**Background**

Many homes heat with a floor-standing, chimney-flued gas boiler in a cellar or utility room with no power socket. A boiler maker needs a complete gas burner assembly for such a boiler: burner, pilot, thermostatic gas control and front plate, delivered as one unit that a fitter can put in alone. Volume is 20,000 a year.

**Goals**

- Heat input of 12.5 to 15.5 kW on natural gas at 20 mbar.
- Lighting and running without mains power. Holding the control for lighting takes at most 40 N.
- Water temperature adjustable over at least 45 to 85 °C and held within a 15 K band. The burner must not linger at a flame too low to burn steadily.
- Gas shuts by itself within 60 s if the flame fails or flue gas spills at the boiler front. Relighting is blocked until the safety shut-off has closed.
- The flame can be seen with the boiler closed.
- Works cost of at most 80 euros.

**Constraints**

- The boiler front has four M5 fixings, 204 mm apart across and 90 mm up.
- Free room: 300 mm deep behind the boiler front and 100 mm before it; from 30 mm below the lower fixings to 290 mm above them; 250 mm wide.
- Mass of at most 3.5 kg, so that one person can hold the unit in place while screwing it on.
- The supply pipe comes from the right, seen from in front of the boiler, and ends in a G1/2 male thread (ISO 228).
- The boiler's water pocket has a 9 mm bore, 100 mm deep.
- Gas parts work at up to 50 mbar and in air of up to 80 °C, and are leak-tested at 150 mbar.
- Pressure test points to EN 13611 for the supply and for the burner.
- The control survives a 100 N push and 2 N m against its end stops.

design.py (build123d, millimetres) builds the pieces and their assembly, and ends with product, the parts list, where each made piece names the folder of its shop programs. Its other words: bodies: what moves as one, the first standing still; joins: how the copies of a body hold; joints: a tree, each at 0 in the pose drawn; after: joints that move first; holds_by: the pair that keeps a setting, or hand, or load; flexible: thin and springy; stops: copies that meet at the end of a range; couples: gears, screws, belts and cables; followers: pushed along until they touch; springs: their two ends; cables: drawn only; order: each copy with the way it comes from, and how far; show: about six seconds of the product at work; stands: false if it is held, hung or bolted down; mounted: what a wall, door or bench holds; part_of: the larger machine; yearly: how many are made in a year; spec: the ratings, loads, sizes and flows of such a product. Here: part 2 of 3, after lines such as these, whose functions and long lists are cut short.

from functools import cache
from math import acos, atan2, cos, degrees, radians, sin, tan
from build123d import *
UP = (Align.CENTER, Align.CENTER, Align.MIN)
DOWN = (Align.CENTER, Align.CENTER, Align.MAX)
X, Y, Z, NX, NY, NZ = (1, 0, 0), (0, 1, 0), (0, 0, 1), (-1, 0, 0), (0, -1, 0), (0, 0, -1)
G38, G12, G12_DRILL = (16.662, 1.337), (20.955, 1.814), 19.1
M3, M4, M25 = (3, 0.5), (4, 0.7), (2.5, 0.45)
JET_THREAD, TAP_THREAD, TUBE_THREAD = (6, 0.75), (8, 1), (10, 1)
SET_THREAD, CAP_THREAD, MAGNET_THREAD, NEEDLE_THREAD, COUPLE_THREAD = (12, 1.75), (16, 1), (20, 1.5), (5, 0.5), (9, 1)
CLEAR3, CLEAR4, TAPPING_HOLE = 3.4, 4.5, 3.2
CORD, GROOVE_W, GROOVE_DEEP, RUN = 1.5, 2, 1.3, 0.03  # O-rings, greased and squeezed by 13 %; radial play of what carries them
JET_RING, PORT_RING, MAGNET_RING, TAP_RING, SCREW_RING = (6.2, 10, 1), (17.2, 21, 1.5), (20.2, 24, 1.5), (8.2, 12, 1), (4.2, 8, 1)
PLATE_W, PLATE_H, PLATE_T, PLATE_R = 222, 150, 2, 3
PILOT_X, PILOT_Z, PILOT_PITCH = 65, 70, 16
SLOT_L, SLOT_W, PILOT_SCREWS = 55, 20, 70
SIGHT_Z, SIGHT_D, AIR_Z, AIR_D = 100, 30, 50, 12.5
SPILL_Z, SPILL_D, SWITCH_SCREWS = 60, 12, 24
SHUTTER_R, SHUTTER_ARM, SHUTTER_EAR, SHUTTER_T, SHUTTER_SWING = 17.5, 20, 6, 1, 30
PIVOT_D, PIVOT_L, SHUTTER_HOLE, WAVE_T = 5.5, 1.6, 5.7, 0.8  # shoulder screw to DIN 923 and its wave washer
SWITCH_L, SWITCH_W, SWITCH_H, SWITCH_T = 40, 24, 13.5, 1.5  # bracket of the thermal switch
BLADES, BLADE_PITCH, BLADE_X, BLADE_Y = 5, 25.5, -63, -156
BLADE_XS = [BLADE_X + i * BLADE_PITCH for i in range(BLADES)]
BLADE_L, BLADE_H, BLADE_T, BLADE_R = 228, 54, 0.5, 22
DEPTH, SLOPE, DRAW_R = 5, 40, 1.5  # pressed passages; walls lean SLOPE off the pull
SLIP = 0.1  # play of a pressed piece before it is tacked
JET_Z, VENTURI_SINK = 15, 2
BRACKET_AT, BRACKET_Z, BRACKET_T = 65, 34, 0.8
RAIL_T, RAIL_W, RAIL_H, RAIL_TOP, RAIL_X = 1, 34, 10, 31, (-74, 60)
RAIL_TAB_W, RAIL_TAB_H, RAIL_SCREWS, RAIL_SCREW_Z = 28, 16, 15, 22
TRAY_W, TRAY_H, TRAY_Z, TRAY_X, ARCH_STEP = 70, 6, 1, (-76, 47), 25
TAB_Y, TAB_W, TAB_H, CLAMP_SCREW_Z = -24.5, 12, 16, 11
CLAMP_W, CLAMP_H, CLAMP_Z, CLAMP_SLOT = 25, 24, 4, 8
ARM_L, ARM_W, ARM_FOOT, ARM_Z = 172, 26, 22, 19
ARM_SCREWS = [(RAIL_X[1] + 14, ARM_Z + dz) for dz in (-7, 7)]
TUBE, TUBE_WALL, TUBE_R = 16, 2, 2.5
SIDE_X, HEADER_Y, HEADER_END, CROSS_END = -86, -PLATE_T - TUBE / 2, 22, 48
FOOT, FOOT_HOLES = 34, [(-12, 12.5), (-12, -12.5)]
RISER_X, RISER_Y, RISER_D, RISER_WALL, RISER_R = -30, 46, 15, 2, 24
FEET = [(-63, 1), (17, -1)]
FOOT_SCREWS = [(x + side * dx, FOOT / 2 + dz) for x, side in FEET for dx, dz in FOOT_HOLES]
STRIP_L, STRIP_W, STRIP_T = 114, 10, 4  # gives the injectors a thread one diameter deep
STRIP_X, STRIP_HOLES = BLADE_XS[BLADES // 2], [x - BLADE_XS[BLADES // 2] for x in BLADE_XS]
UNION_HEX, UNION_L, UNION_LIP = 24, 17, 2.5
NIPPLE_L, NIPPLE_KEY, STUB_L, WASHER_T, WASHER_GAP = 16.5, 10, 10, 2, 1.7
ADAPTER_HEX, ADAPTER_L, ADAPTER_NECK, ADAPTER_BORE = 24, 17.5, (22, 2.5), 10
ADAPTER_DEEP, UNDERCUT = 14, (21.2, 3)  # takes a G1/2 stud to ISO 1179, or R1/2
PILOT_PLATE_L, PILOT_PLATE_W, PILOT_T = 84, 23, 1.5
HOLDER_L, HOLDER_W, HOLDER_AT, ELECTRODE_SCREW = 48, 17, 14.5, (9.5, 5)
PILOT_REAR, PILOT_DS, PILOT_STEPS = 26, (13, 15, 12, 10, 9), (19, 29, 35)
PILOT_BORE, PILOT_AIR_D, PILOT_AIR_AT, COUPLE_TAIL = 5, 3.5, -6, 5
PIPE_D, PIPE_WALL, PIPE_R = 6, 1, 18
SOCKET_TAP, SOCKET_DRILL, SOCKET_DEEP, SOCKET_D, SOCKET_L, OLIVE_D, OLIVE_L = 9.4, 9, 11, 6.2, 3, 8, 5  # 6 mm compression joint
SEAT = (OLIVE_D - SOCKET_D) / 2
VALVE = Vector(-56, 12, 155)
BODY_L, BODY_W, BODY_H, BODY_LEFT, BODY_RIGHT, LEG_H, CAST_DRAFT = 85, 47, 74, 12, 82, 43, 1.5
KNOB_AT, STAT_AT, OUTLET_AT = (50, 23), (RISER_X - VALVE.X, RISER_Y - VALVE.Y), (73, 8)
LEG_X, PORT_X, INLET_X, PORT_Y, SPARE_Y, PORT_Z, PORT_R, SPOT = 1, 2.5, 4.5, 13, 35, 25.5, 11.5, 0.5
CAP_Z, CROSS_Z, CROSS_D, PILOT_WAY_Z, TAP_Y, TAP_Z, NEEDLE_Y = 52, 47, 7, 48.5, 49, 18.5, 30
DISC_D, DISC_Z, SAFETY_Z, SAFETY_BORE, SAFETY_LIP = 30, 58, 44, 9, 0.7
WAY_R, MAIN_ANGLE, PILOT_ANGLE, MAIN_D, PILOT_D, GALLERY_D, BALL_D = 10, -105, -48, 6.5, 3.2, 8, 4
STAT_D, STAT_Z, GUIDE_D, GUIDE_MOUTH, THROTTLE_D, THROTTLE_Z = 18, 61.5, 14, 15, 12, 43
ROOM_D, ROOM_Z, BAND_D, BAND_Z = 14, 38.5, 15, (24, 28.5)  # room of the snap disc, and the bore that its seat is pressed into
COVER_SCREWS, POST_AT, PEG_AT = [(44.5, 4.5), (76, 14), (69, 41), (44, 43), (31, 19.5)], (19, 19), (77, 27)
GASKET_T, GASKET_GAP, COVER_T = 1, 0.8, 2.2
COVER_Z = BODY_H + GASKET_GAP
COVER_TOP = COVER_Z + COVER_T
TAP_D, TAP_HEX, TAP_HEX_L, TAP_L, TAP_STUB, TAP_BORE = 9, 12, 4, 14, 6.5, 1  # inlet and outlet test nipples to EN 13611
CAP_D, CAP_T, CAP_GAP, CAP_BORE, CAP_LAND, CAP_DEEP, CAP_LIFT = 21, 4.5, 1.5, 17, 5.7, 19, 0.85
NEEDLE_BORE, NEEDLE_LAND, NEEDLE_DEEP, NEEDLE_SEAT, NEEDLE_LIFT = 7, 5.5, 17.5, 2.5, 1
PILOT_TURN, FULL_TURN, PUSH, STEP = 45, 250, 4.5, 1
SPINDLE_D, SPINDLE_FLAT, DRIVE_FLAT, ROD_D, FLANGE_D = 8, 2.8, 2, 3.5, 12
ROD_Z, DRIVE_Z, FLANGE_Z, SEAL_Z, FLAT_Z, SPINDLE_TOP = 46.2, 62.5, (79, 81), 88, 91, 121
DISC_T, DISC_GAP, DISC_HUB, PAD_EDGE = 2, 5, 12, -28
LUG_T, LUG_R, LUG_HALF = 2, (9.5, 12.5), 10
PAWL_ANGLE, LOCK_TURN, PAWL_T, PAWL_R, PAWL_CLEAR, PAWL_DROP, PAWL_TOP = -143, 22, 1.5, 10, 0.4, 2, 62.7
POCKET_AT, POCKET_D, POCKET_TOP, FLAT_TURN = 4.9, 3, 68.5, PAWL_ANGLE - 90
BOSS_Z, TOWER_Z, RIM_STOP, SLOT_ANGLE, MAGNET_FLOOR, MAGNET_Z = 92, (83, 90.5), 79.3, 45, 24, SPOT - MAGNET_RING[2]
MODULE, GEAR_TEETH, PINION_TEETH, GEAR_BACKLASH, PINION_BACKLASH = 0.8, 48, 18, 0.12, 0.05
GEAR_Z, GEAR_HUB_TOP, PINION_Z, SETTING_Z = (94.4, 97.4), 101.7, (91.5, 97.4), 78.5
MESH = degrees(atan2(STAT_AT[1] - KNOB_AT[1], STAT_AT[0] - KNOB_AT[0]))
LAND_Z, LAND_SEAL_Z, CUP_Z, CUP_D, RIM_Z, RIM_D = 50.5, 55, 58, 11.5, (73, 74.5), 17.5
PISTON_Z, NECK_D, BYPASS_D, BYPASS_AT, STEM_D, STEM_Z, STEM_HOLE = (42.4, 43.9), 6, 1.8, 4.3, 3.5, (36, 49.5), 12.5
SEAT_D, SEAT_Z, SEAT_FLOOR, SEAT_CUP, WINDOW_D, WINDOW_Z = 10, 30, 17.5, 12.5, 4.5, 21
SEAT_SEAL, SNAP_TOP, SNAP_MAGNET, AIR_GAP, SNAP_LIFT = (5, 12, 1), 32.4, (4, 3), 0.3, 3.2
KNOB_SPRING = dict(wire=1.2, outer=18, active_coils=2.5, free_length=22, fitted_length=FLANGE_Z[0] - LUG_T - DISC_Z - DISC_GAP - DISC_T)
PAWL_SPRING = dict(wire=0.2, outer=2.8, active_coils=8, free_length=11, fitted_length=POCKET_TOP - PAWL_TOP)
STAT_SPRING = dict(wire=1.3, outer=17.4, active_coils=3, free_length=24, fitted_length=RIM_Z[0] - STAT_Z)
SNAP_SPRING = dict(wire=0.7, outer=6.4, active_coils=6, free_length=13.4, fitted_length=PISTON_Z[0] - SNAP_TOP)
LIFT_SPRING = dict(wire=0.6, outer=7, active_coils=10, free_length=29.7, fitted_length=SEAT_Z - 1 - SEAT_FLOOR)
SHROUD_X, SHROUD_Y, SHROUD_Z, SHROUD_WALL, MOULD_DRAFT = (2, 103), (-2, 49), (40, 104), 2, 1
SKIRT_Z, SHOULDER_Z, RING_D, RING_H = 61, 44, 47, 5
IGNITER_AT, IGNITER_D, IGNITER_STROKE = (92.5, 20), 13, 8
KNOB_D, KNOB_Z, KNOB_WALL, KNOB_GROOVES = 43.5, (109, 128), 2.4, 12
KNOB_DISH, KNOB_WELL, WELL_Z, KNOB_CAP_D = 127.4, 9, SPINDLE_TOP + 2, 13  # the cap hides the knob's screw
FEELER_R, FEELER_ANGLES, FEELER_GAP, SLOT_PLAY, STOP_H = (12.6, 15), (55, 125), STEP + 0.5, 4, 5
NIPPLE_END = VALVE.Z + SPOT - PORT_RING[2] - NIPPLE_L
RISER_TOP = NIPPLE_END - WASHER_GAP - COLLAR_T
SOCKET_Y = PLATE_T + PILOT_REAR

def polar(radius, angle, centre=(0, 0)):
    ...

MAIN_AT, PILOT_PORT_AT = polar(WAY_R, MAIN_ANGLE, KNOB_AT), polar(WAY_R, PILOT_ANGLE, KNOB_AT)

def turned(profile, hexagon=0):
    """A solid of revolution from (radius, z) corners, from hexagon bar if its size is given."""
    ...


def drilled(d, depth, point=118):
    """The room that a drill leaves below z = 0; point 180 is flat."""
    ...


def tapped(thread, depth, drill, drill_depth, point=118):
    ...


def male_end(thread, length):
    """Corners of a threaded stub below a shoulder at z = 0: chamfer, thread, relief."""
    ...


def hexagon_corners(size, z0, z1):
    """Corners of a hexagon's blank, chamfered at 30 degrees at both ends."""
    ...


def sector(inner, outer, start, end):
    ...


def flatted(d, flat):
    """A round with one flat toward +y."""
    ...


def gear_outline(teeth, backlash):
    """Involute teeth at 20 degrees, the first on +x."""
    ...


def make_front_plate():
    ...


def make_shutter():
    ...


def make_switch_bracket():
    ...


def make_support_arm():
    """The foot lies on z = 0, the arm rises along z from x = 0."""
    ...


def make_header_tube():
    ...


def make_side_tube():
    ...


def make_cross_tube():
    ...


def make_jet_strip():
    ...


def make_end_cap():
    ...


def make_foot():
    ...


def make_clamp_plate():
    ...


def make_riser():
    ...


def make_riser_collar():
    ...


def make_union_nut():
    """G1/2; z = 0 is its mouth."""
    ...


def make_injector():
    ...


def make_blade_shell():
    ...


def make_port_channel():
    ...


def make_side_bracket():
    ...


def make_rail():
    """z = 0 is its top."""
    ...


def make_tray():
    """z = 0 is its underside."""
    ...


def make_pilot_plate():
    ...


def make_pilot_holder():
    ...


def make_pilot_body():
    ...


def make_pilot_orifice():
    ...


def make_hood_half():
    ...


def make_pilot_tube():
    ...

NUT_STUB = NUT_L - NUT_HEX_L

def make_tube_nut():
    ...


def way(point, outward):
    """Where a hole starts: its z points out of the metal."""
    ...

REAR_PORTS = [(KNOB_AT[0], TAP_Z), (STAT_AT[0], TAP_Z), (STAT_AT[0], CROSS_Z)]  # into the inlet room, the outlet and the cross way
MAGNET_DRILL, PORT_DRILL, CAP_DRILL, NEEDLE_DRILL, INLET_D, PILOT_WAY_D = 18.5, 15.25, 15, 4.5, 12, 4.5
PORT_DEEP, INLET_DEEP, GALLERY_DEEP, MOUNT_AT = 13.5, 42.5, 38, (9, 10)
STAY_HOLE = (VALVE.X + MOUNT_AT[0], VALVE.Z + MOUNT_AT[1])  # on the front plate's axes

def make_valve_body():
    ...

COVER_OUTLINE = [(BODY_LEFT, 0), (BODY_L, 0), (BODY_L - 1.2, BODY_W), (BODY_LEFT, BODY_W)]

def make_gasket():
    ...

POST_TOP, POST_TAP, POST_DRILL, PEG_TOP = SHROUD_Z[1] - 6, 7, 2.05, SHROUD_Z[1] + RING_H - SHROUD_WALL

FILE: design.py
@cache
def cover_rooms():
    """What the core forms: room for the bellows, with a stop for the closure; the capillary's slot, open to the rear edge; room for the lug, with its step."""
    with BuildPart() as part:
        with Locations(STAT_AT):
            add(turned([(0, COVER_Z), (STAT_D / 2 + 0.6, COVER_Z), (STAT_D / 2 + 0.4, RIM_STOP), (6.8, RIM_STOP), (6.6, TOWER_Z[0]), (0, TOWER_Z[0])]))
        with BuildSketch(Plane.XY.offset(COVER_Z)):
            with Locations(polar(14, SLOT_ANGLE, STAT_AT)):
                RectangleRounded(18, 4, 1, rotation=SLOT_ANGLE)
        extrude(amount=7, taper=3)
        with Locations((*KNOB_AT, COVER_Z)):
            Cone(LUG_R[1] + 0.8, LUG_R[1] + 0.5, FLANGE_Z[1] - COVER_Z, align=UP)
        with BuildSketch(Plane((*KNOB_AT, FLANGE_Z[1]))):
            add(sector(LUG_R[0] + 0.5, LUG_R[1] + 1.5, PAWL_ANGLE - PILOT_TURN + LUG_HALF, PAWL_ANGLE - LUG_HALF - 1))
        extrude(amount=FLANGE_Z[0] - STEP - FLANGE_Z[1], taper=2, mode=Mode.SUBTRACT)
    return part.part


@cache
def cover_blank():
    with BuildPart() as part:
        with BuildSketch(Plane.XY.offset(COVER_Z)):
            Polygon(*COVER_OUTLINE, align=None)
        extrude(amount=COVER_T, taper=CAST_DRAFT)
        with Locations(STAT_AT):
            add(turned([(0, COVER_TOP), (11.8, COVER_TOP), (11.6, RIM_STOP + 2), (9.2, TOWER_Z[0] + 1), (9, TOWER_Z[1]), (0, TOWER_Z[1])]))
        with Locations(KNOB_AT):
            add(turned([(0, COVER_TOP), (15.5, COVER_TOP), (15.2, FLANGE_Z[1] + 2), (7.7, FLANGE_Z[1] + 2.5), (7.5, BOSS_Z), (0, BOSS_Z)]))
        for at, tip, top in ((POST_AT, 2.8, POST_TOP), (PEG_AT, 2.7, PEG_TOP)):  # the shroud stands on these
            with Locations((*at, COVER_TOP)):
                Cone(3.3, tip, top - COVER_TOP, align=UP)
        add(cover_rooms(), mode=Mode.SUBTRACT)
    return part.part


def make_valve_cover():
    with BuildPart() as part:
        add(cover_blank())
        for at, d in [(KNOB_AT, SPINDLE_D), (STAT_AT, SET_THREAD[0]), *[(at, CLEAR3) for at in COVER_SCREWS]]:
            with Locations((*at, COVER_Z)):
                Hole(d / 2)
        with Locations((*KNOB_AT, FLANGE_Z[1])):  # lead-in for the O-ring
            add(turned([(0, 0), (SPINDLE_D / 2 + 0.5, 0), (0, (SPINDLE_D / 2 + 0.5) / tan(radians(30)))]), mode=Mode.SUBTRACT)
        with Locations((*POST_AT, POST_TOP)):
            add(tapped(M25, POST_TAP, POST_DRILL, POST_TAP + 1.5), mode=Mode.SUBTRACT)
    return part.part


def seal_groove(r, bore, z):
    """Corners of an O-ring groove in a round of radius r that runs in that bore."""
    return [(r, z - GROOVE_W / 2), (bore / 2 - GROOVE_DEEP, z - GROOVE_W / 2), (bore / 2 - GROOVE_DEEP, z + GROOVE_W / 2), (r, z + GROOVE_W / 2)]


SPINDLE_R, SPINDLE_TAP = SPINDLE_D / 2 - RUN, 8
SPINDLE_FOOT = [(ROD_D / 2 - 0.4, ROD_Z), (ROD_D / 2, ROD_Z + 0.4), (ROD_D / 2, DRIVE_Z - 0.5), (SPINDLE_R, DRIVE_Z), (SPINDLE_R, FLANGE_Z[0]), (FLANGE_D / 2, FLANGE_Z[0])]
SPINDLE_HEAD = [(FLANGE_D / 2, FLANGE_Z[1]), (SPINDLE_R, FLANGE_Z[1]), (SPINDLE_R, SPINDLE_TOP - 0.8), (SPINDLE_R - 0.4, SPINDLE_TOP)]
SPINDLE_FLATS = [(SPINDLE_FLAT, FLAT_Z, SPINDLE_TOP), (DRIVE_FLAT, DRIVE_Z - 2, FLANGE_Z[0])]


def make_spindle():
    with BuildPart() as part:
        add(turned([(0, ROD_Z), *SPINDLE_FOOT, *SPINDLE_HEAD[:2], *seal_groove(SPINDLE_R, SPINDLE_D, SEAL_Z), *SPINDLE_HEAD[2:], (0, SPINDLE_TOP)]))
        for flat, z0, z1 in SPINDLE_FLATS:
            with Locations((0, flat, z0)):
                Box(FLANGE_D, 3, z1 - z0, align=(Align.CENTER, Align.MIN, Align.MIN), mode=Mode.SUBTRACT)
        with Locations((0, 0, SPINDLE_TOP)):
            add(tapped(M3, SPINDLE_TAP, 2.5, SPINDLE_TAP + 1.5), mode=Mode.SUBTRACT)
    return part.part


LUG_HOLE = (SPINDLE_D + 0.05, DRIVE_FLAT + 0.05)


def make_lug_washer():
    """Keyed to the spindle under its flange; the knob spring bears on it."""
    with BuildPart() as part:
        with BuildSketch():
            Circle(LUG_R[0])
            add(sector(LUG_R[0] - 1, LUG_R[1], 90 - LUG_HALF, 90 + LUG_HALF))
            add(flatted(*LUG_HOLE), mode=Mode.SUBTRACT)
        extrude(amount=LUG_T)
    return part.part


PAWL = [(DRIVE_FLAT + 0.2, SAFETY_Z), (SAFETY_BORE / 2 - 0.2, SAFETY_Z), (SAFETY_BORE / 2 - 0.2, DISC_Z + PAWL_CLEAR),
        (PAWL_R, DISC_Z + PAWL_CLEAR), (PAWL_R, PAWL_TOP), (DRIVE_FLAT + 0.2, PAWL_TOP)]


def make_pawl():
    """x outward from the spindle, y up."""
    with BuildPart() as part:
        with BuildSketch():
            Polygon(*PAWL, align=None)
        extrude(amount=PAWL_T / 2, both=True)
    return part.part


def pad_coring():
    with BuildPart() as part:
        with BuildSketch(Plane.XY.offset(DISC_GAP + DISC_T)):
            for start in (PAWL_ANGLE + 18, PAD_EDGE - 50):
                add(sector(7.7, DISC_D / 2 - 2, start, start + 38))
        extrude(amount=-DISC_GAP, taper=2)
    return part.part


def make_distributor():
    """A shallow cup, greased; the pad under its roof covers the pilot and main ports, and its end drives the pawl. z = 0 is the seat."""
    r, roof, along_pawl = DISC_D / 2 - 0.25, DISC_GAP + DISC_T, Plane.XY.rotated((0, 0, PAWL_ANGLE))
    with BuildPart() as part:
        add(turned([(r - 1.2, 0), (r, 0), (r - 0.1, roof), (7.6, roof), (7.5, roof + 1.5), (5.9, roof + 1.5), (5.8, DISC_HUB), (0, DISC_HUB), (0, DISC_GAP), (r - 1.3, DISC_GAP)]))
        with BuildSketch(Plane.XY.offset(DISC_GAP)):  # pad
            add(sector(SAFETY_BORE / 2 + 0.1, r - 0.5, PAWL_ANGLE, PAD_EDGE + 0.3))
        extrude(amount=-DISC_GAP, taper=0.6)
        add(pad_coring(), mode=Mode.SUBTRACT)
        with BuildSketch(along_pawl.offset(DISC_GAP)):  # the pawl's guide stands clear of the seat
            Rectangle(r - 0.6, 5.6, align=(Align.MIN, Align.CENTER))
        extrude(amount=1 - DISC_GAP, taper=1)
        with BuildSketch(along_pawl):
            Rectangle(PAWL_R + 0.3, PAWL_T + 0.3, align=(Align.MIN, Align.CENTER))
        extrude(amount=DISC_GAP, taper=0.6, mode=Mode.SUBTRACT)
        with Locations(polar(POCKET_AT, PAWL_ANGLE)):  # pocket for the pawl's spring
            add(turned([(0, roof), (2.5, roof), (2.4, DISC_HUB), (0, DISC_HUB)]))
            Cone(POCKET_D / 2 + 0.1, POCKET_D / 2, POCKET_TOP - DISC_Z, align=UP, mode=Mode.SUBTRACT)
        with BuildSketch():
            add(flatted(SPINDLE_D + 0.35, DRIVE_FLAT + 0.2), rotation=FLAT_TURN)
        extrude(amount=DISC_HUB, taper=0.6, mode=Mode.SUBTRACT)
    return part.part


def make_knob_gear():
    hub_z, hub_r = BOSS_Z, 6.5
    with BuildPart() as part:
        with BuildSketch(Plane.XY.offset(GEAR_Z[0])):
            add(gear_outline(GEAR_TEETH, GEAR_BACKLASH), rotation=MESH)
        extrude(amount=GEAR_Z[1] - GEAR_Z[0])
        add(turned([(0, hub_z), (hub_r, hub_z), (hub_r + 0.1, GEAR_Z[0]), (hub_r, GEAR_Z[1]), (hub_r - 0.1, GEAR_HUB_TOP), (0, GEAR_HUB_TOP)]))
        with BuildSketch(Plane.XY.offset(hub_z)):
            add(flatted(SPINDLE_D + 0.35, SPINDLE_FLAT + 0.2), rotation=FLAT_TURN)
        extrude(amount=GEAR_HUB_TOP - hub_z, taper=0.6, mode=Mode.SUBTRACT)
    return part.part


SETTING_TIP = (1, SETTING_Z)  # it turns on the bellows with a small point
SETTING_STUB = [(r, z + PINION_Z[0]) for r, z in male_end(SET_THREAD, PINION_Z[0] - SETTING_Z - 0.7)]


def make_setting_screw():
    with BuildPart() as part:
        add(turned([(0, SETTING_Z), SETTING_TIP, *SETTING_STUB, (0, PINION_Z[0])]))
        with BuildSketch(Plane.XY.offset(PINION_Z[0])):
            add(gear_outline(PINION_TEETH, PINION_BACKLASH))
        extrude(amount=PINION_Z[1] - PINION_Z[0])
    return part.part


PISTON_R, LAND_R = THROTTLE_D / 2 - 0.04, GUIDE_D / 2 - RUN
PISTON = [(PISTON_R - 0.1, PISTON_Z[0]), (PISTON_R, PISTON_Z[0] + 0.1)]

LAND = [(LAND_R - 0.4, LAND_Z), (LAND_R, LAND_Z + 0.7), (LAND_R, RIM_Z[0]), (RIM_D / 2, RIM_Z[0])]

def make_closure():
    """Throttling piston with the minimum-rate bypass, neck, sealed land, and the cup for the bellows."""
    with BuildPart() as part:
        add(turned([(0, PISTON_Z[0]), *PISTON, (PISTON_R, PISTON_Z[1]), (NECK_D / 2, PISTON_Z[1]), (NECK_D / 2, LAND_Z), *LAND[:2],
                    *seal_groove(LAND_R, GUIDE_D, LAND_SEAL_Z), *LAND[2:], (RIM_D / 2, RIM_Z[1]), (CUP_D / 2, RIM_Z[1]), (CUP_D / 2, CUP_Z), (0, CUP_Z)]))
        with Locations(way((0, 0, PISTON_Z[0]), NZ)):
            add(drilled(STEM_D, STEM_HOLE), mode=Mode.SUBTRACT)
        with Locations((BYPASS_AT, 0, PISTON_Z[1])):
            Hole(BYPASS_D / 2, 2)
    return part.part


STEM_R, NOSE_Z, MAGNET_SINK = STEM_D / 2 - 0.04, SEAT_FLOOR + AIR_GAP + 0.5, SNAP_MAGNET[1] - 0.5
SNAP_NOSE = [(2.7, NOSE_Z), (2.7, SEAT_Z - 1), (3.5, SEAT_Z - 1), (3.5, SEAT_Z)]
SNAP_STEM = [(SEAT_SEAL[1] / 2, SNAP_TOP), (2.3, SNAP_TOP), (2.3, STEM_Z[0]), (STEM_R, STEM_Z[0]), (STEM_R, STEM_Z[1] - 0.5), (STEM_R - 0.5, STEM_Z[1])]


def make_snap_disc():
    """Its nose carries the magnet, its groove the rubber face; its stem slides in the closure."""
    bore, outside, t = SEAT_SEAL
    with BuildPart() as part:
        add(turned([(0, NOSE_Z), *SNAP_NOSE, (bore / 2, SEAT_Z), (bore / 2, SEAT_Z + t), (outside / 2, SEAT_Z + t), *SNAP_STEM, (0, STEM_Z[1])]))
        with Locations((0, 0, NOSE_Z)):
            Cylinder(SNAP_MAGNET[0] / 2 + 0.05, MAGNET_SINK, align=UP, mode=Mode.SUBTRACT)
    return part.part


BAND_R, SEAT_BOTTOM = BAND_D / 2 + 0.025, SEAT_FLOOR - 2.5
SEAT_LIP = [(SEAT_D / 2 + 0.5, SEAT_Z), (SEAT_D / 2 + 1, BAND_Z[1]), (BAND_R - 0.2, BAND_Z[1]), (BAND_R, BAND_Z[1] - 0.7)]
SEAT_BASE = [(SEAT_CUP / 2 - 0.5, SEAT_BOTTOM), (SEAT_CUP / 2, SEAT_BOTTOM + 0.5), (SEAT_CUP / 2, BAND_Z[0]), (BAND_R, BAND_Z[0])]


def make_snap_seat():
    """A steel cup with a narrow lip and four windows; its floor draws the magnet."""
    with BuildPart() as part:
        add(turned([(0, SEAT_BOTTOM), *SEAT_BASE, *SEAT_LIP[::-1], (SEAT_D / 2, SEAT_Z), (SEAT_D / 2, SEAT_FLOOR), (0, SEAT_FLOOR)]))
        with Locations(*[way((0, 0, WINDOW_Z), side) for side in (X, Y)]):
            Hole(WINDOW_D / 2)
    return part.part


def coil(wire, outer, fitted_length, **_):
    return turned([(outer / 2 - wire, 0), (outer / 2, 0), (outer / 2, fitted_length), (outer / 2 - wire, fitted_length)])


def make_knob_spring():
    return coil(**KNOB_SPRING)


def make_closure_spring():
    return coil(**STAT_SPRING)


def make_pawl_spring():
    return coil(**PAWL_SPRING)


def make_snap_spring():
    return coil(**SNAP_SPRING)


def make_lift_spring():
    return coil(**LIFT_SPRING)


ADAPTER_FLOOR = ADAPTER_L - ADAPTER_DEEP
ADAPTER = [*male_end(G38, STUB_L), (ADAPTER_NECK[0] / 2, 0), (ADAPTER_NECK[0] / 2, ADAPTER_NECK[1]), *hexagon_corners(ADAPTER_HEX, ADAPTER_NECK[1], ADAPTER_L)]


def make_inlet_adapter():
    """G3/8 male to G1/2 female; its neck keeps the hexagon clear of the valve's leg."""
    with BuildPart() as part:
        add(turned([(0, -STUB_L), *ADAPTER, (0, ADAPTER_L)], ADAPTER_HEX))
        with Locations((0, 0, ADAPTER_FLOOR)):
            Cylinder(G12[0] / 2, ADAPTER_DEEP, align=UP, mode=Mode.SUBTRACT)
            Cylinder(UNDERCUT[0] / 2, UNDERCUT[1], align=UP, mode=Mode.SUBTRACT)
        Hole(ADAPTER_BORE / 2)
    return part.part


NIPPLE = [*male_end(G38, STUB_L), (G12[0] / 2 - 0.2, 0), (G12[0] / 2, 0.2), (G12[0] / 2, NIPPLE_L - 1.3), (G12[0] / 2 - 1.3, NIPPLE_L)]


def make_outlet_nipple():
    """G3/8 to G1/2, driven by a hexagon key in its bore."""
    with BuildPart() as part:
        add(turned([(0, -STUB_L), *NIPPLE, (0, NIPPLE_L)]))
        with BuildSketch():
            RegularPolygon(NIPPLE_KEY / 2, 6, major_radius=False)
        extrude(amount=NIPPLE_L, both=True, mode=Mode.SUBTRACT)
    return part.part


def sealed_stub(thread, length, bore, land):
    """Corners of an adjusting screw below z = 0: thread, relief and the start of the land that carries its O-ring."""
    r = bore / 2 - RUN
    return [*[(x, z - land) for x, z in male_end(thread, length)], (r - 0.2, -land), (r, 0.3 - land)]


CAP_R, CAP_SLOT, CAP_STUB, CAP_SEAL_Z, CAP_SEAT_Z = 2.5, (2, 2), 7.3, -3.8, CAP_LIFT - CAP_DEEP - CAP_GAP
CAP_CONE = [*[(GALLERY_D / 2 + d, CAP_SEAT_Z + d) for d in (-1.5, 0.75)], (GALLERY_D / 2 + 0.75, -CAP_LAND - CAP_STUB)]
CAP = sealed_stub(CAP_THREAD, CAP_STUB, CAP_BORE, CAP_LAND)
CAP_HEAD = [(CAP_BORE / 2 - RUN, 0), (CAP_D / 2, 0), (CAP_D / 2, CAP_T)]


def make_gallery_cap():
    """The maximum-rate screw: its cone throttles the mouth of the gallery."""
    with BuildPart() as part:
        add(turned([(0, CAP_CONE[0][1]), *CAP_CONE, *CAP, *seal_groove(CAP_BORE / 2 - RUN, CAP_BORE, CAP_SEAL_Z), *CAP_HEAD, (0, CAP_T)]))
        fillet(part.edges().group_by(Axis.Z)[-1], CAP_R)
        with Locations((0, 0, CAP_T)):
            Box(CAP_D, *CAP_SLOT, align=DOWN, mode=Mode.SUBTRACT)
    return part.part


NEEDLE_R, NEEDLE_TOP, NEEDLE_SLOT, NEEDLE_STUB, NEEDLE_SEAL_Z = NEEDLE_BORE / 2 - RUN, 2, (1, 1), 5.5, -3.5
NEEDLE_CONE = [*[(NEEDLE_SEAT / 2 + d * tan(radians(30)), NEEDLE_LIFT - NEEDLE_DEEP + d) for d in (-1.3, 0.6)],
               (NEEDLE_SEAT / 2 + 0.6 * tan(radians(30)), -NEEDLE_LAND - NEEDLE_STUB)]
NEEDLE = sealed_stub(NEEDLE_THREAD, NEEDLE_STUB, NEEDLE_BORE, NEEDLE_LAND)


def make_pilot_needle():
    with BuildPart() as part:
        add(turned([(0, NEEDLE_CONE[0][1]), *NEEDLE_CONE, *NEEDLE, *seal_groove(NEEDLE_R, NEEDLE_BORE, NEEDLE_SEAL_Z), (NEEDLE_R, NEEDLE_TOP), (0, NEEDLE_TOP)]))
        with Locations((0, 0, NEEDLE_TOP)):
            Box(NEEDLE_BORE, *NEEDLE_SLOT, align=DOWN, mode=Mode.SUBTRACT)
    return part.part


TAP_SCREW_TAP, TAP_DEEP = 7.5, 17
PRESSURE_TAP = [*male_end(TAP_THREAD, TAP_STUB), *hexagon_corners(TAP_HEX, 0, TAP_HEX_L), (TAP_D / 2, TAP_HEX_L), (TAP_D / 2, TAP_L)]


def make_pressure_tap():
    with BuildPart() as part:
        add(turned([(0, -TAP_STUB), *PRESSURE_TAP, (0, TAP_L)], TAP_HEX))
        with Locations((0, 0, TAP_L)):
            add(tapped(M4, TAP_SCREW_TAP, M4[0] - M4[1], TAP_DEEP), mode=Mode.SUBTRACT)
        Hole(TAP_BORE / 2)
    return part.part


@cache
def shroud_skin(inset):
    """The shroud's box, solid, that far inside its outer face."""
    (x0, x1), (y0, y1), (z0, z1) = SHROUD_X, SHROUD_Y, SHROUD_Z
    with BuildPart() as part:
        with BuildSketch(Plane.XY.offset(z0)):
            with Locations(((x0 + x1) / 2, (y0 + y1) / 2)):
                RectangleRounded(x1 - x0 - 2 * inset, y1 - y0 - 2 * inset, 2.5 - inset / 2)
        extrude(amount=z1 - z0 - inset, taper=MOULD_DRAFT)
        with BuildSketch(Plane.XY.offset(z1 - inset)):  # pad for the igniter, running into the knob's ring
            with Locations((x1 - 1.3 - inset, IGNITER_AT[1] + 2)):
                RectangleRounded(42, 29 - 2 * inset, 3 - inset, align=(Align.MAX, Align.CENTER))
            with Locations(KNOB_AT):
                Circle(RING_D / 2 - 1.2 + inset, mode=Mode.SUBTRACT)
        extrude(amount=RING_H, taper=MOULD_DRAFT)
    return part.part


def make_shroud():
    (x0, x1), (y0, y1), (z0, z1), wall = SHROUD_X, SHROUD_Y, SHROUD_Z, SHROUD_WALL
    with BuildPart() as part:
        add(shroud_skin(0))
        add(shroud_skin(wall), mode=Mode.SUBTRACT)
        with BuildSketch(Plane.XZ):  # the lower edge steps round the body and rests on the cover
            Polygon((x0 + wall + 0.8, z0), (x0 + wall + 1.4, SKIRT_Z + 2), (BODY_LEFT - 0.6, SKIRT_Z + 2), (BODY_LEFT - 0.3, COVER_TOP), (BODY_L + 0.3, COVER_TOP),
                    (BODY_L + 0.7, SKIRT_Z), (x1 + 1, SKIRT_Z), (x1 + 1, z0), align=None)
        extrude(amount=y1 + 1, both=True, mode=Mode.SUBTRACT)
        with BuildSketch(Plane.YZ):  # a tongue hangs between the legs
            for edge, side in ((y0, 1), (y1, -1)):
                Polygon((edge - side, z0), (edge + 9 * side, z0), (edge + 7 * side, SHOULDER_Z), (edge - side, SHOULDER_Z), align=None)
        extrude(amount=BODY_LEFT, mode=Mode.SUBTRACT)
        with BuildSketch(Plane.XY.offset(z1)):  # rib along the rear edge
            with Locations(((x0 + x1) / 2, y1 - 2.9)):
                Rectangle(x1 - x0 - 3, 1.5)
        extrude(amount=2, taper=MOULD_DRAFT)
        with BuildSketch(Plane.XY.offset(z1)):  # index for the knob
            with Locations((KNOB_AT[0], y0 + 2.1)):
                Rectangle(4, 1.8)
        extrude(amount=1.2, taper=MOULD_DRAFT)
        with Locations(KNOB_AT):
            add(turned([(RING_D / 2 - 1.5, z1), (RING_D / 2, z1), (RING_D / 2 - 0.1, z1 + RING_H), (RING_D / 2 - 1.4, z1 + RING_H)]))
        with Locations(POST_AT):  # well for the fixing screw
            add(turned([(0, POST_TOP), (3.9, POST_TOP), (4, z1 - wall), (0, z1 - wall)]))
            add(turned([(0, POST_TOP + wall), (2.4, POST_TOP + wall), (2.5, z1), (0, z1)]), mode=Mode.SUBTRACT)
        for at, d in ((POST_AT, 2.9), (KNOB_AT, SPINDLE_D + 1), (IGNITER_AT, IGNITER_D + 0.2)):
            with Locations((*at, z1)):
                Hole(d / 2, 7)
        with Locations((*PEG_AT, PEG_TOP)):  # socket for the cover's peg
            add(turned([(2.85, 0), (3, -6), (4.3, -6), (4.4, 0)]))
        (inner, outer), (first, last) = FEELER_R, FEELER_ANGLES
        with BuildSketch(Plane((*KNOB_AT, z1))):  # slot for the feeler
            add(sector(inner - 0.3, outer + 0.3, first - PILOT_TURN - SLOT_PLAY, last - PILOT_TURN + SLOT_PLAY))
        extrude(amount=-wall, mode=Mode.SUBTRACT)
        with BuildSketch(Plane((*KNOB_AT, z1))):  # stop; it makes up for the feeler's draft
            add(sector(inner, outer, last - 0.8, first - FULL_TURN + 360.8))
        extrude(amount=STOP_H, taper=0.6)
    return part.part


def make_knob():
    (z0, z1), r, wall, hub_z = KNOB_Z, KNOB_D / 2, KNOB_WALL, SPINDLE_TOP - 9
    with BuildPart() as part:
        add(turned([(r - wall, z0), (r, z0), (r - 0.6, z1), (14, z1), (13.5, KNOB_DISH), (KNOB_WELL / 2, KNOB_DISH), (KNOB_WELL / 2, WELL_Z), (CLEAR3 / 2, WELL_Z),
                    (CLEAR3 / 2, hub_z), (6.4, hub_z), (6.6, z1 - 2.8), (13.5, z1 - 2.8), (15, z1 - 2.2), (r - wall - 0.5, z1 - 2.2)]))
        fillet(part.edges().group_by(Axis.Z)[-1].sort_by(SortBy.RADIUS)[-1], 1.2)
        with BuildPart(mode=Mode.PRIVATE) as groove:
            with BuildSketch(Plane.XZ):
                Polygon((r + 1, z0 + 1), (r - 0.7, z0 + 1), (r - 1.3, z1 - 1), (r - 3, z1), (r + 1, z1), align=None)
            extrude(amount=1, both=True)
            with BuildSketch(Plane.YZ):
                Polygon((-0.6, z0), (0.6, z0), (0.9, z1), (-0.9, z1), align=None)
            extrude(amount=r + 1, mode=Mode.INTERSECT)
        with PolarLocations(0, KNOB_GROOVES, 8):
            add(groove.part, mode=Mode.SUBTRACT)
        with BuildSketch(Plane.XY.offset(z1 - 2)):  # feeler
            add(sector(*FEELER_R, *FEELER_ANGLES))
        extrude(amount=SHROUD_Z[1] + FEELER_GAP - z1 + 2, taper=0.6)
        with BuildSketch(Plane.XY.offset(hub_z)):
            add(flatted(SPINDLE_D + 0.2, SPINDLE_FLAT + 0.1), rotation=FLAT_TURN)
        extrude(amount=SPINDLE_TOP - hub_z, taper=0.5, mode=Mode.SUBTRACT)
    return part.part


def make_knob_cap():
    """z = 0 is the knob's dished top."""
    r = KNOB_WELL / 2 + 0.05
    return turned([(0, 0), (r - 1.1, 0), (r - 1, -3), (r - 0.3, -3), (r, -2.4), (r, 0), (KNOB_CAP_D / 2, 0), (KNOB_CAP_D / 2, 0.7), (KNOB_CAP_D / 2 - 0.5, 1.2), (0, 1.2)])


# ---- Bought parts

def make_pan_screw(d, length, head_d, head_h, pointed=False):
    tip = [(0.4, -length), (d / 2, 0.8 * d - length)] if pointed else [(0.38 * d, -length), (d / 2, 0.12 * d - length)]
    with BuildPart() as part:
        add(turned([(0, -length), *tip, (d / 2, 0), (head_d / 2, 0), (head_d / 2, head_h), (0, head_h)]))
        fillet(part.edges().group_by(Axis.Z)[-1], 0.55 * head_h)
        with Locations((0, 0, head_h)), PolarLocations(0, 2, angular_range=180):
            Box(d, d / 5, head_h / 2, align=DOWN, mode=Mode.SUBTRACT)
    return part.part


def make_cap_screw():
    with BuildPart() as part:
        add(turned([(0, -8), (1.25, -8), (1.25, 0), (2.25, 0), (2.25, 2.5), (0, 2.5)]))
        with BuildSketch(Plane.XY.offset(2.5)):
            RegularPolygon(1, 6, major_radius=False)
        extrude(amount=-1.3, mode=Mode.SUBTRACT)
    return part.part


def make_shoulder_screw():
    """z = 0 is the end of the shoulder."""
    with BuildPart() as part:
        add(turned([(0, -6), (1.5, -6), (2, -5.5), (2, 0), (PIVOT_D / 2, 0), (PIVOT_D / 2, PIVOT_L), (4.25, PIVOT_L), (4.25, PIVOT_L + 2.4), (0, PIVOT_L + 2.4)]))
        with Locations((0, 0, PIVOT_L + 2.4)):
            Box(9, 1.2, 1.2, align=DOWN, mode=Mode.SUBTRACT)
    return part.part


def make_screw_plug():
    with BuildPart() as part:
        add(turned([(0, -8), *male_end(TAP_THREAD, 8), (6, 0), (6, 3), (0, 3)]))
        with BuildSketch(Plane.XY.offset(3)):
            RegularPolygon(2, 6, major_radius=False)
        extrude(amount=-3.5, mode=Mode.SUBTRACT)
    return part.part


def make_strainer():
    """Rim and tapered cage, pushed tight into the inlet behind the adapter; z = 0 is the port's floor."""
    rim = PORT_DEEP - STUB_L + PORT_RING[2] - 0.2
    with BuildPart() as part:
        add(turned([(0, -24), (2.5, -24), (5.7, 0), (7.4, 0), (PORT_DRILL / 2 + 0.04, 1), (PORT_DRILL / 2 + 0.04, rim), (4.9, rim), (4.9, 0), (1.8, -23), (0, -23)]))
        with Locations((0, 0, -1.5)), GridLocations(9, 9, 2, 2):
            Box(8, 8, 20, align=DOWN, mode=Mode.SUBTRACT)
    return part.part


def make_snap_magnet():
    return turned([(0, 0), (SNAP_MAGNET[0] / 2, 0), (SNAP_MAGNET[0] / 2, SNAP_MAGNET[1]), (0, SNAP_MAGNET[1])])


def make_washer(bore, outside, t):
    return turned([(bore / 2, 0), (outside / 2, 0), (outside / 2, t), (bore / 2, t)])


def make_o_ring(bore):
    with BuildPart() as part:
        Torus((bore + CORD) / 2, CORD / 2)
    return part.part


def make_ball():
    with BuildPart() as part:
        Sphere(BALL_D / 2)
    return part.part


def make_nut(d, size, height):
    return turned([(d / 2, 0), *hexagon_corners(size, 0, height), (d / 2, height)], size)


def make_olive():
    r, mouth = OLIVE_D / 2, SOCKET_D / 2
    return turned([(PIPE_D / 2, 0), (mouth, 0), (r, SEAT), (r, OLIVE_L - SEAT), (mouth, OLIVE_L), (PIPE_D / 2, OLIVE_L)])


def make_thermocouple():
    """z = 0 is the flange that bears behind the holder."""
    return turned([(0, -COUPLE_TAIL), (2.5, -COUPLE_TAIL), (2.5, -2), (5.2, -2), (5.2, 0), (4, 0), (4, 26), (3.4, 27), (3.4, 30), (2.6, 30), (2.6, 40), (2, 42), (2, 49), (1, 50.5), (0, 50.5)])


def make_electrode():
    """Ceramic, wire and crimped-on flange; z = 0 is the flange's back."""
    ear = (ELECTRODE_SCREW[0] - PILOT_PITCH, ELECTRODE_SCREW[1])
    with BuildPart() as part:
        add(turned([(0, -26), (1, -26), (1, -22), (3.25, -22), (3.25, 0), (4.2, 0), (4.2, 4), (3.25, 4), (3.25, 30), (0.75, 30), (0.75, 47), (0, 47)]))
        with BuildSketch():
            SlotCenterPoint((ear[0] / 2, ear[1] / 2), ear, 6.4)
            Circle(6)
            with Locations(ear):
                Circle(CLEAR3 / 2, mode=Mode.SUBTRACT)
        extrude(amount=1)
    return part.part


def make_thermal_switch():
    with BuildPart() as part:
        with BuildSketch():
            SlotCenterToCenter(SWITCH_SCREWS, 7)
            Circle(9.5)
            with GridLocations(SWITCH_SCREWS, 0, 2, 1):
                Circle(CLEAR3 / 2, mode=Mode.SUBTRACT)
        extrude(amount=0.5)
        Cylinder(8, 11, align=UP)
        with Locations((0, 0, 11)), GridLocations(0, 10, 1, 2):
            Box(6.3, 0.8, 8, align=UP)
    return part.part


def make_magnet():
    """Threaded base with the thermocouple's socket, and the can; it stands on the spindle's axis"""
    with BuildPart() as part:
        add(turned([(0, -3), (4.5, -3), (4.5, -10), (8, -10), (8, -1.5), (12, -1.5), (12, 0), (10, 0), (10, 10.5), (6.5, 10.5), (6.5, 32), (1.55, 32),
                    (1.55, MAGNET_FLOOR), (0, MAGNET_FLOOR)]))
        with Locations((0, 0, -10)), GridLocations(18, 0, 2, 1):
            Box(4, 12, 7, align=UP, mode=Mode.SUBTRACT)
    return part.part

def make_interrupter():
    """Screws into the magnet and takes the thermocouple's nut; the inner conductor is led out to two tabs, the sheath runs on. z = 0 is its contact."""
    with BuildPart() as part:
        add(turned([(0, -28), (4, -28), (4, -22), *hexagon_corners(12, -22, -8), (4.5, -8), (4.5, 0), (0, 0)], 12))
        with Locations((0, 10, -15)), GridLocations(7, 0, 2, 1):
            Box(0.8, 12, 6.3)
    return part.part


SAFETY_TRAVEL = PUSH - (ROD_Z - SAFETY_Z)


def make_safety_disc():
    foot = MAGNET_Z + MAGNET_FLOOR + SAFETY_TRAVEL
    return turned([(0, foot), (1.5, foot), (1.5, SAFETY_Z - 3), (6.5, SAFETY_Z - 3), (6.5, SAFETY_Z), (0, SAFETY_Z)])


def make_bellows_head():
    return turned([(0, CUP_Z + 4), (3, CUP_Z + 4), (3, RIM_Z[0] + 1), (5, RIM_Z[0] + 1), (5, SETTING_Z), (0, SETTING_Z)])


def make_bellows():
    folds = [(r, CUP_Z + 1 + 2 * k + dz) for k in range(7) for r, dz in ((5.5, 0), (4.5, 1))]
    return turned([(0, CUP_Z), (5.5, CUP_Z), *folds, (5, RIM_Z[0] + 1), (3.05, RIM_Z[0] + 1), (3.05, CUP_Z + 2), (0, CUP_Z + 2)])


def make_bulb():
    return turned([(0, 0), (1.5, 0), (4, 4), (4, 86), (1.5, 90), (0, 90)])


def make_igniter():
    """z = 0 is the underside of its flange; two barbs catch under the shroud's roof."""
    r = IGNITER_D / 2
    with BuildPart() as part:
        add(turned([(0, -46), (2.5, -46), (2.5, -38), (r, -34), (r, 0), (11, 0), (11, 3), (8.5, 3), (8, 4.5), (r - 0.8, 4.5), (r - 0.8, -6 - IGNITER_STROKE), (0, -6 - IGNITER_STROKE)]))
        with BuildSketch(Plane.YZ):
            for side in (-1, 1):
                Polygon((side * (r - 0.4), -SHROUD_WALL), (side * (r + 0.6), -SHROUD_WALL), (side * (r - 0.4), -SHROUD_WALL - 5), align=None)
        extrude(amount=1.5, both=True)
    return part.part


def make_igniter_button():
    r = IGNITER_D / 2 - 0.9
    return turned([(0, -6), (r, -6), (r, 15.5), (r - 0.6, 16), (0, 16)])


# ---- Places

def inside(x, z, y=0):
    """On the front plate's axes, z toward the firebox."""
    return Location((x, y, z), (90, 0, 0))


def outside(x, z, y=PLATE_T):
    return Location((x, y, z), (-90, 0, 0))


def in_valve(at=(0, 0), z=0, turn=0):
    return Location(VALVE + (*at, z), (0, 0, turn))


def on_pilot(z, dx=0, dz=0):
    return inside(PILOT_X + dx, PILOT_Z + dz, PLATE_T - z)


def facing(x, side, y=BLADE_Y, z=0):
    """y up, z toward +x or -x."""
    return Plane((x, y, z), x_dir=(0, side, 0), z_dir=(side, 0, 0)).location


SOCKETS = [Location(VALVE + (*OUTLET_AT, SOCKET_DEEP), (180, 0, 0)), outside(PILOT_X, PILOT_Z, SOCKET_Y - SOCKET_DEEP)]
JET_SEATS = [Location((x, BLADE_Y + s * (TUBE / 2 + STRIP_T), JET_Z), (-90 * s, 0, 0)) for x in BLADE_XS for s in (-1, 1)]
PORT_SEATS = [in_valve() * facing(INLET_X, -1, PORT_Y, PORT_Z), in_valve(STAT_AT, SPOT) * Rot(180, 0, 0)]
CAP_SEAT, NEEDLE_PLACE = in_valve() * facing(BODY_LEFT - CAP_GAP, -1, PORT_Y, CAP_Z), in_valve() * outside(OUTLET_AT[0], PILOT_WAY_Z, NEEDLE_Y)
TAP_SEATS, POCKET = [in_valve() * outside(x, z, TAP_Y) for x, z in REAR_PORTS], polar(POCKET_AT, PAWL_ANGLE, KNOB_AT)
SHUTTER_Z, HOLDER_FACE = SIGHT_Z + SHUTTER_ARM, HOLDER_AT + PILOT_T
PAD_Z, BULB_AT = SHROUD_Z[1] + RING_H, (20, 30, 4)

if __name__ == "__main__":
    shell, channel, bracket, injector, foot, end_cap = make_blade_shell(), make_port_channel(), make_side_bracket(), make_injector(), make_foot(), make_end_cap()
    hood, tube_nut, olive, ball = make_hood_half(), make_tube_nut(), make_olive(), make_ball()
    m4, m3, m3_long, m3_short = make_pan_screw(4, 6, 8, 3.1), make_pan_screw(3, 8, 5.6, 2.4), make_pan_screw(3, 20, 5.6, 2.4), make_pan_screw(3, 4, 5.6, 2.4)
    tapping, jet_ring, port_ring = make_pan_screw(4.2, 9.5, 8, 3.5, pointed=True), make_washer(*JET_RING), make_washer(*PORT_RING)
    spacer, strip, m4_long, m4_nut = make_washer(3.2, 6, SWITCH_H - SWITCH_T), make_jet_strip(), make_pan_screw(4, 8, 8, 3.1), make_nut(4, 7, 3.2)
    tap, tap_ring, screw_ring = make_pressure_tap(), make_washer(*TAP_RING), make_washer(*SCREW_RING)
    assembly = Compound(children=[
        inside(0, 0, PLATE_T) * make_front_plate(),  # Front plate-1
        inside(PILOT_X, SHUTTER_Z, PLATE_T + SHUTTER_T) * Rot(0, 0, -SHUTTER_SWING) * make_shutter(),  # Shutter-1
        outside(PILOT_X, SHUTTER_Z, PLATE_T + (SHUTTER_T + PIVOT_L - WAVE_T) / 2) * make_washer(SHUTTER_HOLE, 8.5, WAVE_T),  # Wave washer-1
        outside(PILOT_X, SHUTTER_Z) * make_shoulder_screw(),  # Shutter screw-1
        outside(0, SPILL_Z, PLATE_T + SWITCH_H) * make_switch_bracket(),  # Switch bracket-1
        *[outside(s * SWITCH_SCREWS / 2, SPILL_Z) * spacer for s in (-1, 1)],  # Switch spacer
        outside(0, SPILL_Z, PLATE_T + SWITCH_H) * make_thermal_switch(),  # Thermal switch-1
        *[outside(s * SWITCH_SCREWS / 2, SPILL_Z, PLATE_T + SWITCH_H + 0.5) * m3_long for s in (-1, 1)],  # Switch screw
        inside(RAIL_X[1], ARM_Z) * make_support_arm(),  # Support arm-1
        *[outside(x, z) * m4_long for x, z in ARM_SCREWS],  # Arm screw
        *[inside(x, z, -PLATE_T) * m4_nut for x, z in ARM_SCREWS],  # Arm nut
        *[outside(x, z) * m4 for x, z in FOOT_SCREWS],  # Plate screw
        Location((SIDE_X, HEADER_Y, JET_Z)) * make_header_tube(),  # Header tube-1
        Location((SIDE_X, HEADER_Y, JET_Z), (0, 0, -90)) * make_side_tube(),  # Side tube-1
        Location((SIDE_X, BLADE_Y, JET_Z)) * make_cross_tube(),  # Cross tube-1
        *[Location((STRIP_X, BLADE_Y + s * (TUBE + STRIP_T) / 2, JET_Z), (-90 * s, 0, 0)) * strip for s in (-1, 1)],  # Jet strip
        *[facing(x, 1, y, JET_Z) * end_cap for x, y in ((HEADER_END, HEADER_Y), (CROSS_END, BLADE_Y))],  # End cap
        *[inside(x, FOOT / 2, -PLATE_T / 2) * Rot(0, 0, 90 - 90 * side) * foot for x, side in FEET],  # Foot
        facing(TRAY_X[0], -1, BLADE_Y - TUBE / 2, CLAMP_Z) * make_clamp_plate(),  # Clamp plate-1
        Location((RISER_X, -PLATE_T, JET_Z)) * make_riser(),  # Riser-1
        Location((RISER_X, RISER_Y, RISER_TOP)) * make_riser_collar(),  # Riser collar-1
        Location((RISER_X, RISER_Y, RISER_TOP + UNION_L - UNION_LIP), (0, 0, 15)) * make_union_nut(),  # Union nut-1
        Location((RISER_X, RISER_Y, NIPPLE_END - (WASHER_T + WASHER_GAP) / 2)) * make_washer(11.5, 18.5, WASHER_T),  # Union washer-1
        *[seat * jet_ring for seat in JET_SEATS],  # Injector ring
        *[seat * Pos(0, 0, JET_RING[2]) * injector for seat in JET_SEATS],  # Injector
        *[facing(x, side) * shell for x in BLADE_XS for side in (-1, 1)],  # Blade shell
        *[Location((x, BLADE_Y, BLADE_H), (0, 0, 90)) * channel for x in BLADE_XS],  # Port channel
        *[facing(BLADE_X - DEPTH - BLADE_T, -1, BLADE_Y + s * BRACKET_AT, BRACKET_Z) * bracket for s in (-1, 1)],  # Side bracket
        Location((0, BLADE_Y, RAIL_TOP)) * make_rail(),  # Rail-1
        Location((0, BLADE_Y, TRAY_Z)) * make_tray(),  # Tray-1
        facing(TRAY_X[0] - PLATE_T, -1, BLADE_Y + TAB_Y, CLAMP_SCREW_Z) * tapping,  # Clamp screw-1
        *[facing(RAIL_X[1] + PLATE_T, 1, BLADE_Y + s * RAIL_SCREWS / 2, RAIL_SCREW_Z) * tapping for s in (-1, 1)],  # Rail screw
        on_pilot(-PILOT_T) * make_pilot_plate(),  # Pilot plate-1
        *[outside(PILOT_X + s * PILOT_SCREWS / 2, PILOT_Z, PLATE_T + PILOT_T) * m4 for s in (-1, 1)],  # Pilot screw
        on_pilot(0) * make_pilot_body(),  # Pilot body-1
        on_pilot(HOLDER_AT) * make_pilot_holder(),  # Pilot holder-1
        *[on_pilot(PILOT_STEPS[1] + SLIP) * Rot(90, 0, 0) * Rot(0, turn, 0) * hood for turn in (0, 180)],  # Hood half
        SOCKETS[1] * make_pilot_orifice(),  # Pilot orifice-1
        on_pilot(HOLDER_AT, -PILOT_PITCH) * make_thermocouple(),  # Thermocouple-1
        on_pilot(HOLDER_FACE, -PILOT_PITCH) * Rot(0, 0, 30) * make_nut(8, 13, 4),  # Thermocouple nut-1
        on_pilot(HOLDER_FACE, PILOT_PITCH) * make_electrode(),  # Electrode-1
        on_pilot(HOLDER_FACE + 1, *ELECTRODE_SCREW) * m3_short,  # Electrode screw-1
        Location() * make_pilot_tube(),  # Pilot tube-1
        *[socket * Pos(0, 0, -SEAT) * olive for socket in SOCKETS],  # Olive
        *[socket * Pos(0, 0, OLIVE_L - 2 * SEAT + NUT_STUB) * tube_nut for socket in SOCKETS],  # Tube nut
        in_valve() * make_valve_body(),  # Valve body-1
        inside(*STAY_HOLE, VALVE.Y - PLATE_T) * m4,  # Stay screw-1
        in_valve(z=BODY_H - (GASKET_T - GASKET_GAP) / 2) * make_gasket(),  # Gasket-1
        in_valve() * make_valve_cover(),  # Valve cover-1
        *[in_valve(at, COVER_TOP) * m3 for at in COVER_SCREWS],  # Cover screw
        *[Location(VALVE + (x, y, PILOT_WAY_Z)) * ball for x, y in ((OUTLET_AT[0], 3.2), (BODY_RIGHT - 3, PILOT_PORT_AT[1]))],  # Plug ball
        *[seat * port_ring for seat in PORT_SEATS],  # Port ring
        PORT_SEATS[0] * Location((0, 0, PORT_RING[2]), (0, 0, 15)) * make_inlet_adapter(),  # Inlet adapter-1
        PORT_SEATS[1] * Pos(0, 0, PORT_RING[2]) * make_outlet_nipple(),  # Outlet nipple-1
        PORT_SEATS[0] * Pos(0, 0, -PORT_DEEP) * make_strainer(),  # Strainer-1
        CAP_SEAT * make_gallery_cap(),  # Gallery cap-1
        CAP_SEAT * Pos(0, 0, CAP_SEAL_Z) * make_o_ring(14.2),  # Cap ring-1
        NEEDLE_PLACE * make_pilot_needle(),  # Pilot needle-1
        NEEDLE_PLACE * Pos(0, 0, NEEDLE_SEAL_Z) * make_o_ring(4.3),  # Needle seal-1
        *[seat * tap_ring for seat in TAP_SEATS],  # Tap ring
        *[seat * Pos(0, 0, TAP_RING[2]) * tap for seat in TAP_SEATS[:2]],  # Pressure tap
        *[seat * Pos(0, 0, TAP_RING[2] + TAP_L) * screw_ring for seat in TAP_SEATS[:2]],  # Screw ring
        *[seat * Pos(0, 0, TAP_RING[2] + TAP_L + SCREW_RING[2]) * m4 for seat in TAP_SEATS[:2]],  # Tap screw
        TAP_SEATS[2] * Pos(0, 0, TAP_RING[2]) * make_screw_plug(),  # Cross plug-1
        in_valve(KNOB_AT, MAGNET_Z) * make_washer(*MAGNET_RING),  # Magnet ring-1
        in_valve(KNOB_AT, MAGNET_Z) * make_magnet(),  # Magnet-1
        in_valve(KNOB_AT, MAGNET_Z - 3) * make_interrupter(),  # Interrupter-1
        in_valve(KNOB_AT) * make_safety_disc(),  # Safety disc-1
        in_valve(KNOB_AT, DISC_Z) * make_distributor(),  # Distributor-1
        in_valve(KNOB_AT, turn=PAWL_ANGLE) * Rot(90, 0, 0) * make_pawl(),  # Pawl-1
        in_valve(POCKET, PAWL_TOP) * make_pawl_spring(),  # Pawl spring-1
        in_valve(KNOB_AT, DISC_Z + DISC_GAP + DISC_T) * make_knob_spring(),  # Knob spring-1
        in_valve(KNOB_AT, FLANGE_Z[0] - LUG_T, FLAT_TURN) * make_lug_washer(),  # Lug washer-1
        in_valve(KNOB_AT, turn=FLAT_TURN) * make_spindle(),  # Spindle-1
        in_valve(KNOB_AT, SEAL_Z) * make_o_ring(5.3),  # Spindle seal-1
        in_valve(KNOB_AT) * make_knob_gear(),  # Knob gear-1
        in_valve(KNOB_AT) * make_knob(),  # Knob-1
        in_valve(KNOB_AT, WELL_Z) * m3,  # Knob screw-1
        in_valve(KNOB_AT, KNOB_DISH) * make_knob_cap(),  # Knob cap-1
        in_valve(STAT_AT, turn=MESH + 180 + 180 / PINION_TEETH) * make_setting_screw(),  # Setting screw-1
        in_valve(STAT_AT) * make_bellows_head(),  # Bellows head-1
        in_valve(STAT_AT) * make_bellows(),  # Bellows-1
        in_valve(STAT_AT) * make_closure(),  # Closure-1
        in_valve(STAT_AT, STAT_Z) * make_closure_spring(),  # Closure spring-1
        in_valve(STAT_AT, LAND_SEAL_Z) * make_o_ring(11.2),  # Guide seal-1
        in_valve(STAT_AT, SNAP_TOP) * make_snap_spring(),  # Snap spring-1
        in_valve(STAT_AT) * make_snap_disc(),  # Snap disc-1
        in_valve(STAT_AT, SEAT_Z) * make_washer(*SEAT_SEAL),  # Seat seal-1
        in_valve(STAT_AT, SEAT_FLOOR + AIR_GAP) * make_snap_magnet(),  # Snap magnet-1
        in_valve(STAT_AT, SEAT_FLOOR) * make_lift_spring(),  # Lift spring-1
        in_valve(STAT_AT) * make_snap_seat(),  # Snap seat-1
        Location(BULB_AT, (0, 90, 0)) * make_bulb(),  # Bulb-1
        in_valve() * make_shroud(),  # Shroud-1
        in_valve(POST_AT, POST_TOP + SHROUD_WALL) * make_cap_screw(),  # Shroud screw-1
        in_valve(IGNITER_AT, PAD_Z) * make_igniter(),  # Igniter-1

        in_valve(IGNITER_AT, PAD_Z) * make_igniter_button(),  # Igniter button-1
    ])


# ---- The product

def made(name, material, finish, *threads):
    entry = {"folder": name.lower().replace(" ", "_"), "material": material, "finish": finish}
    return {name: {**entry, "threads": list(threads)} if threads else entry}
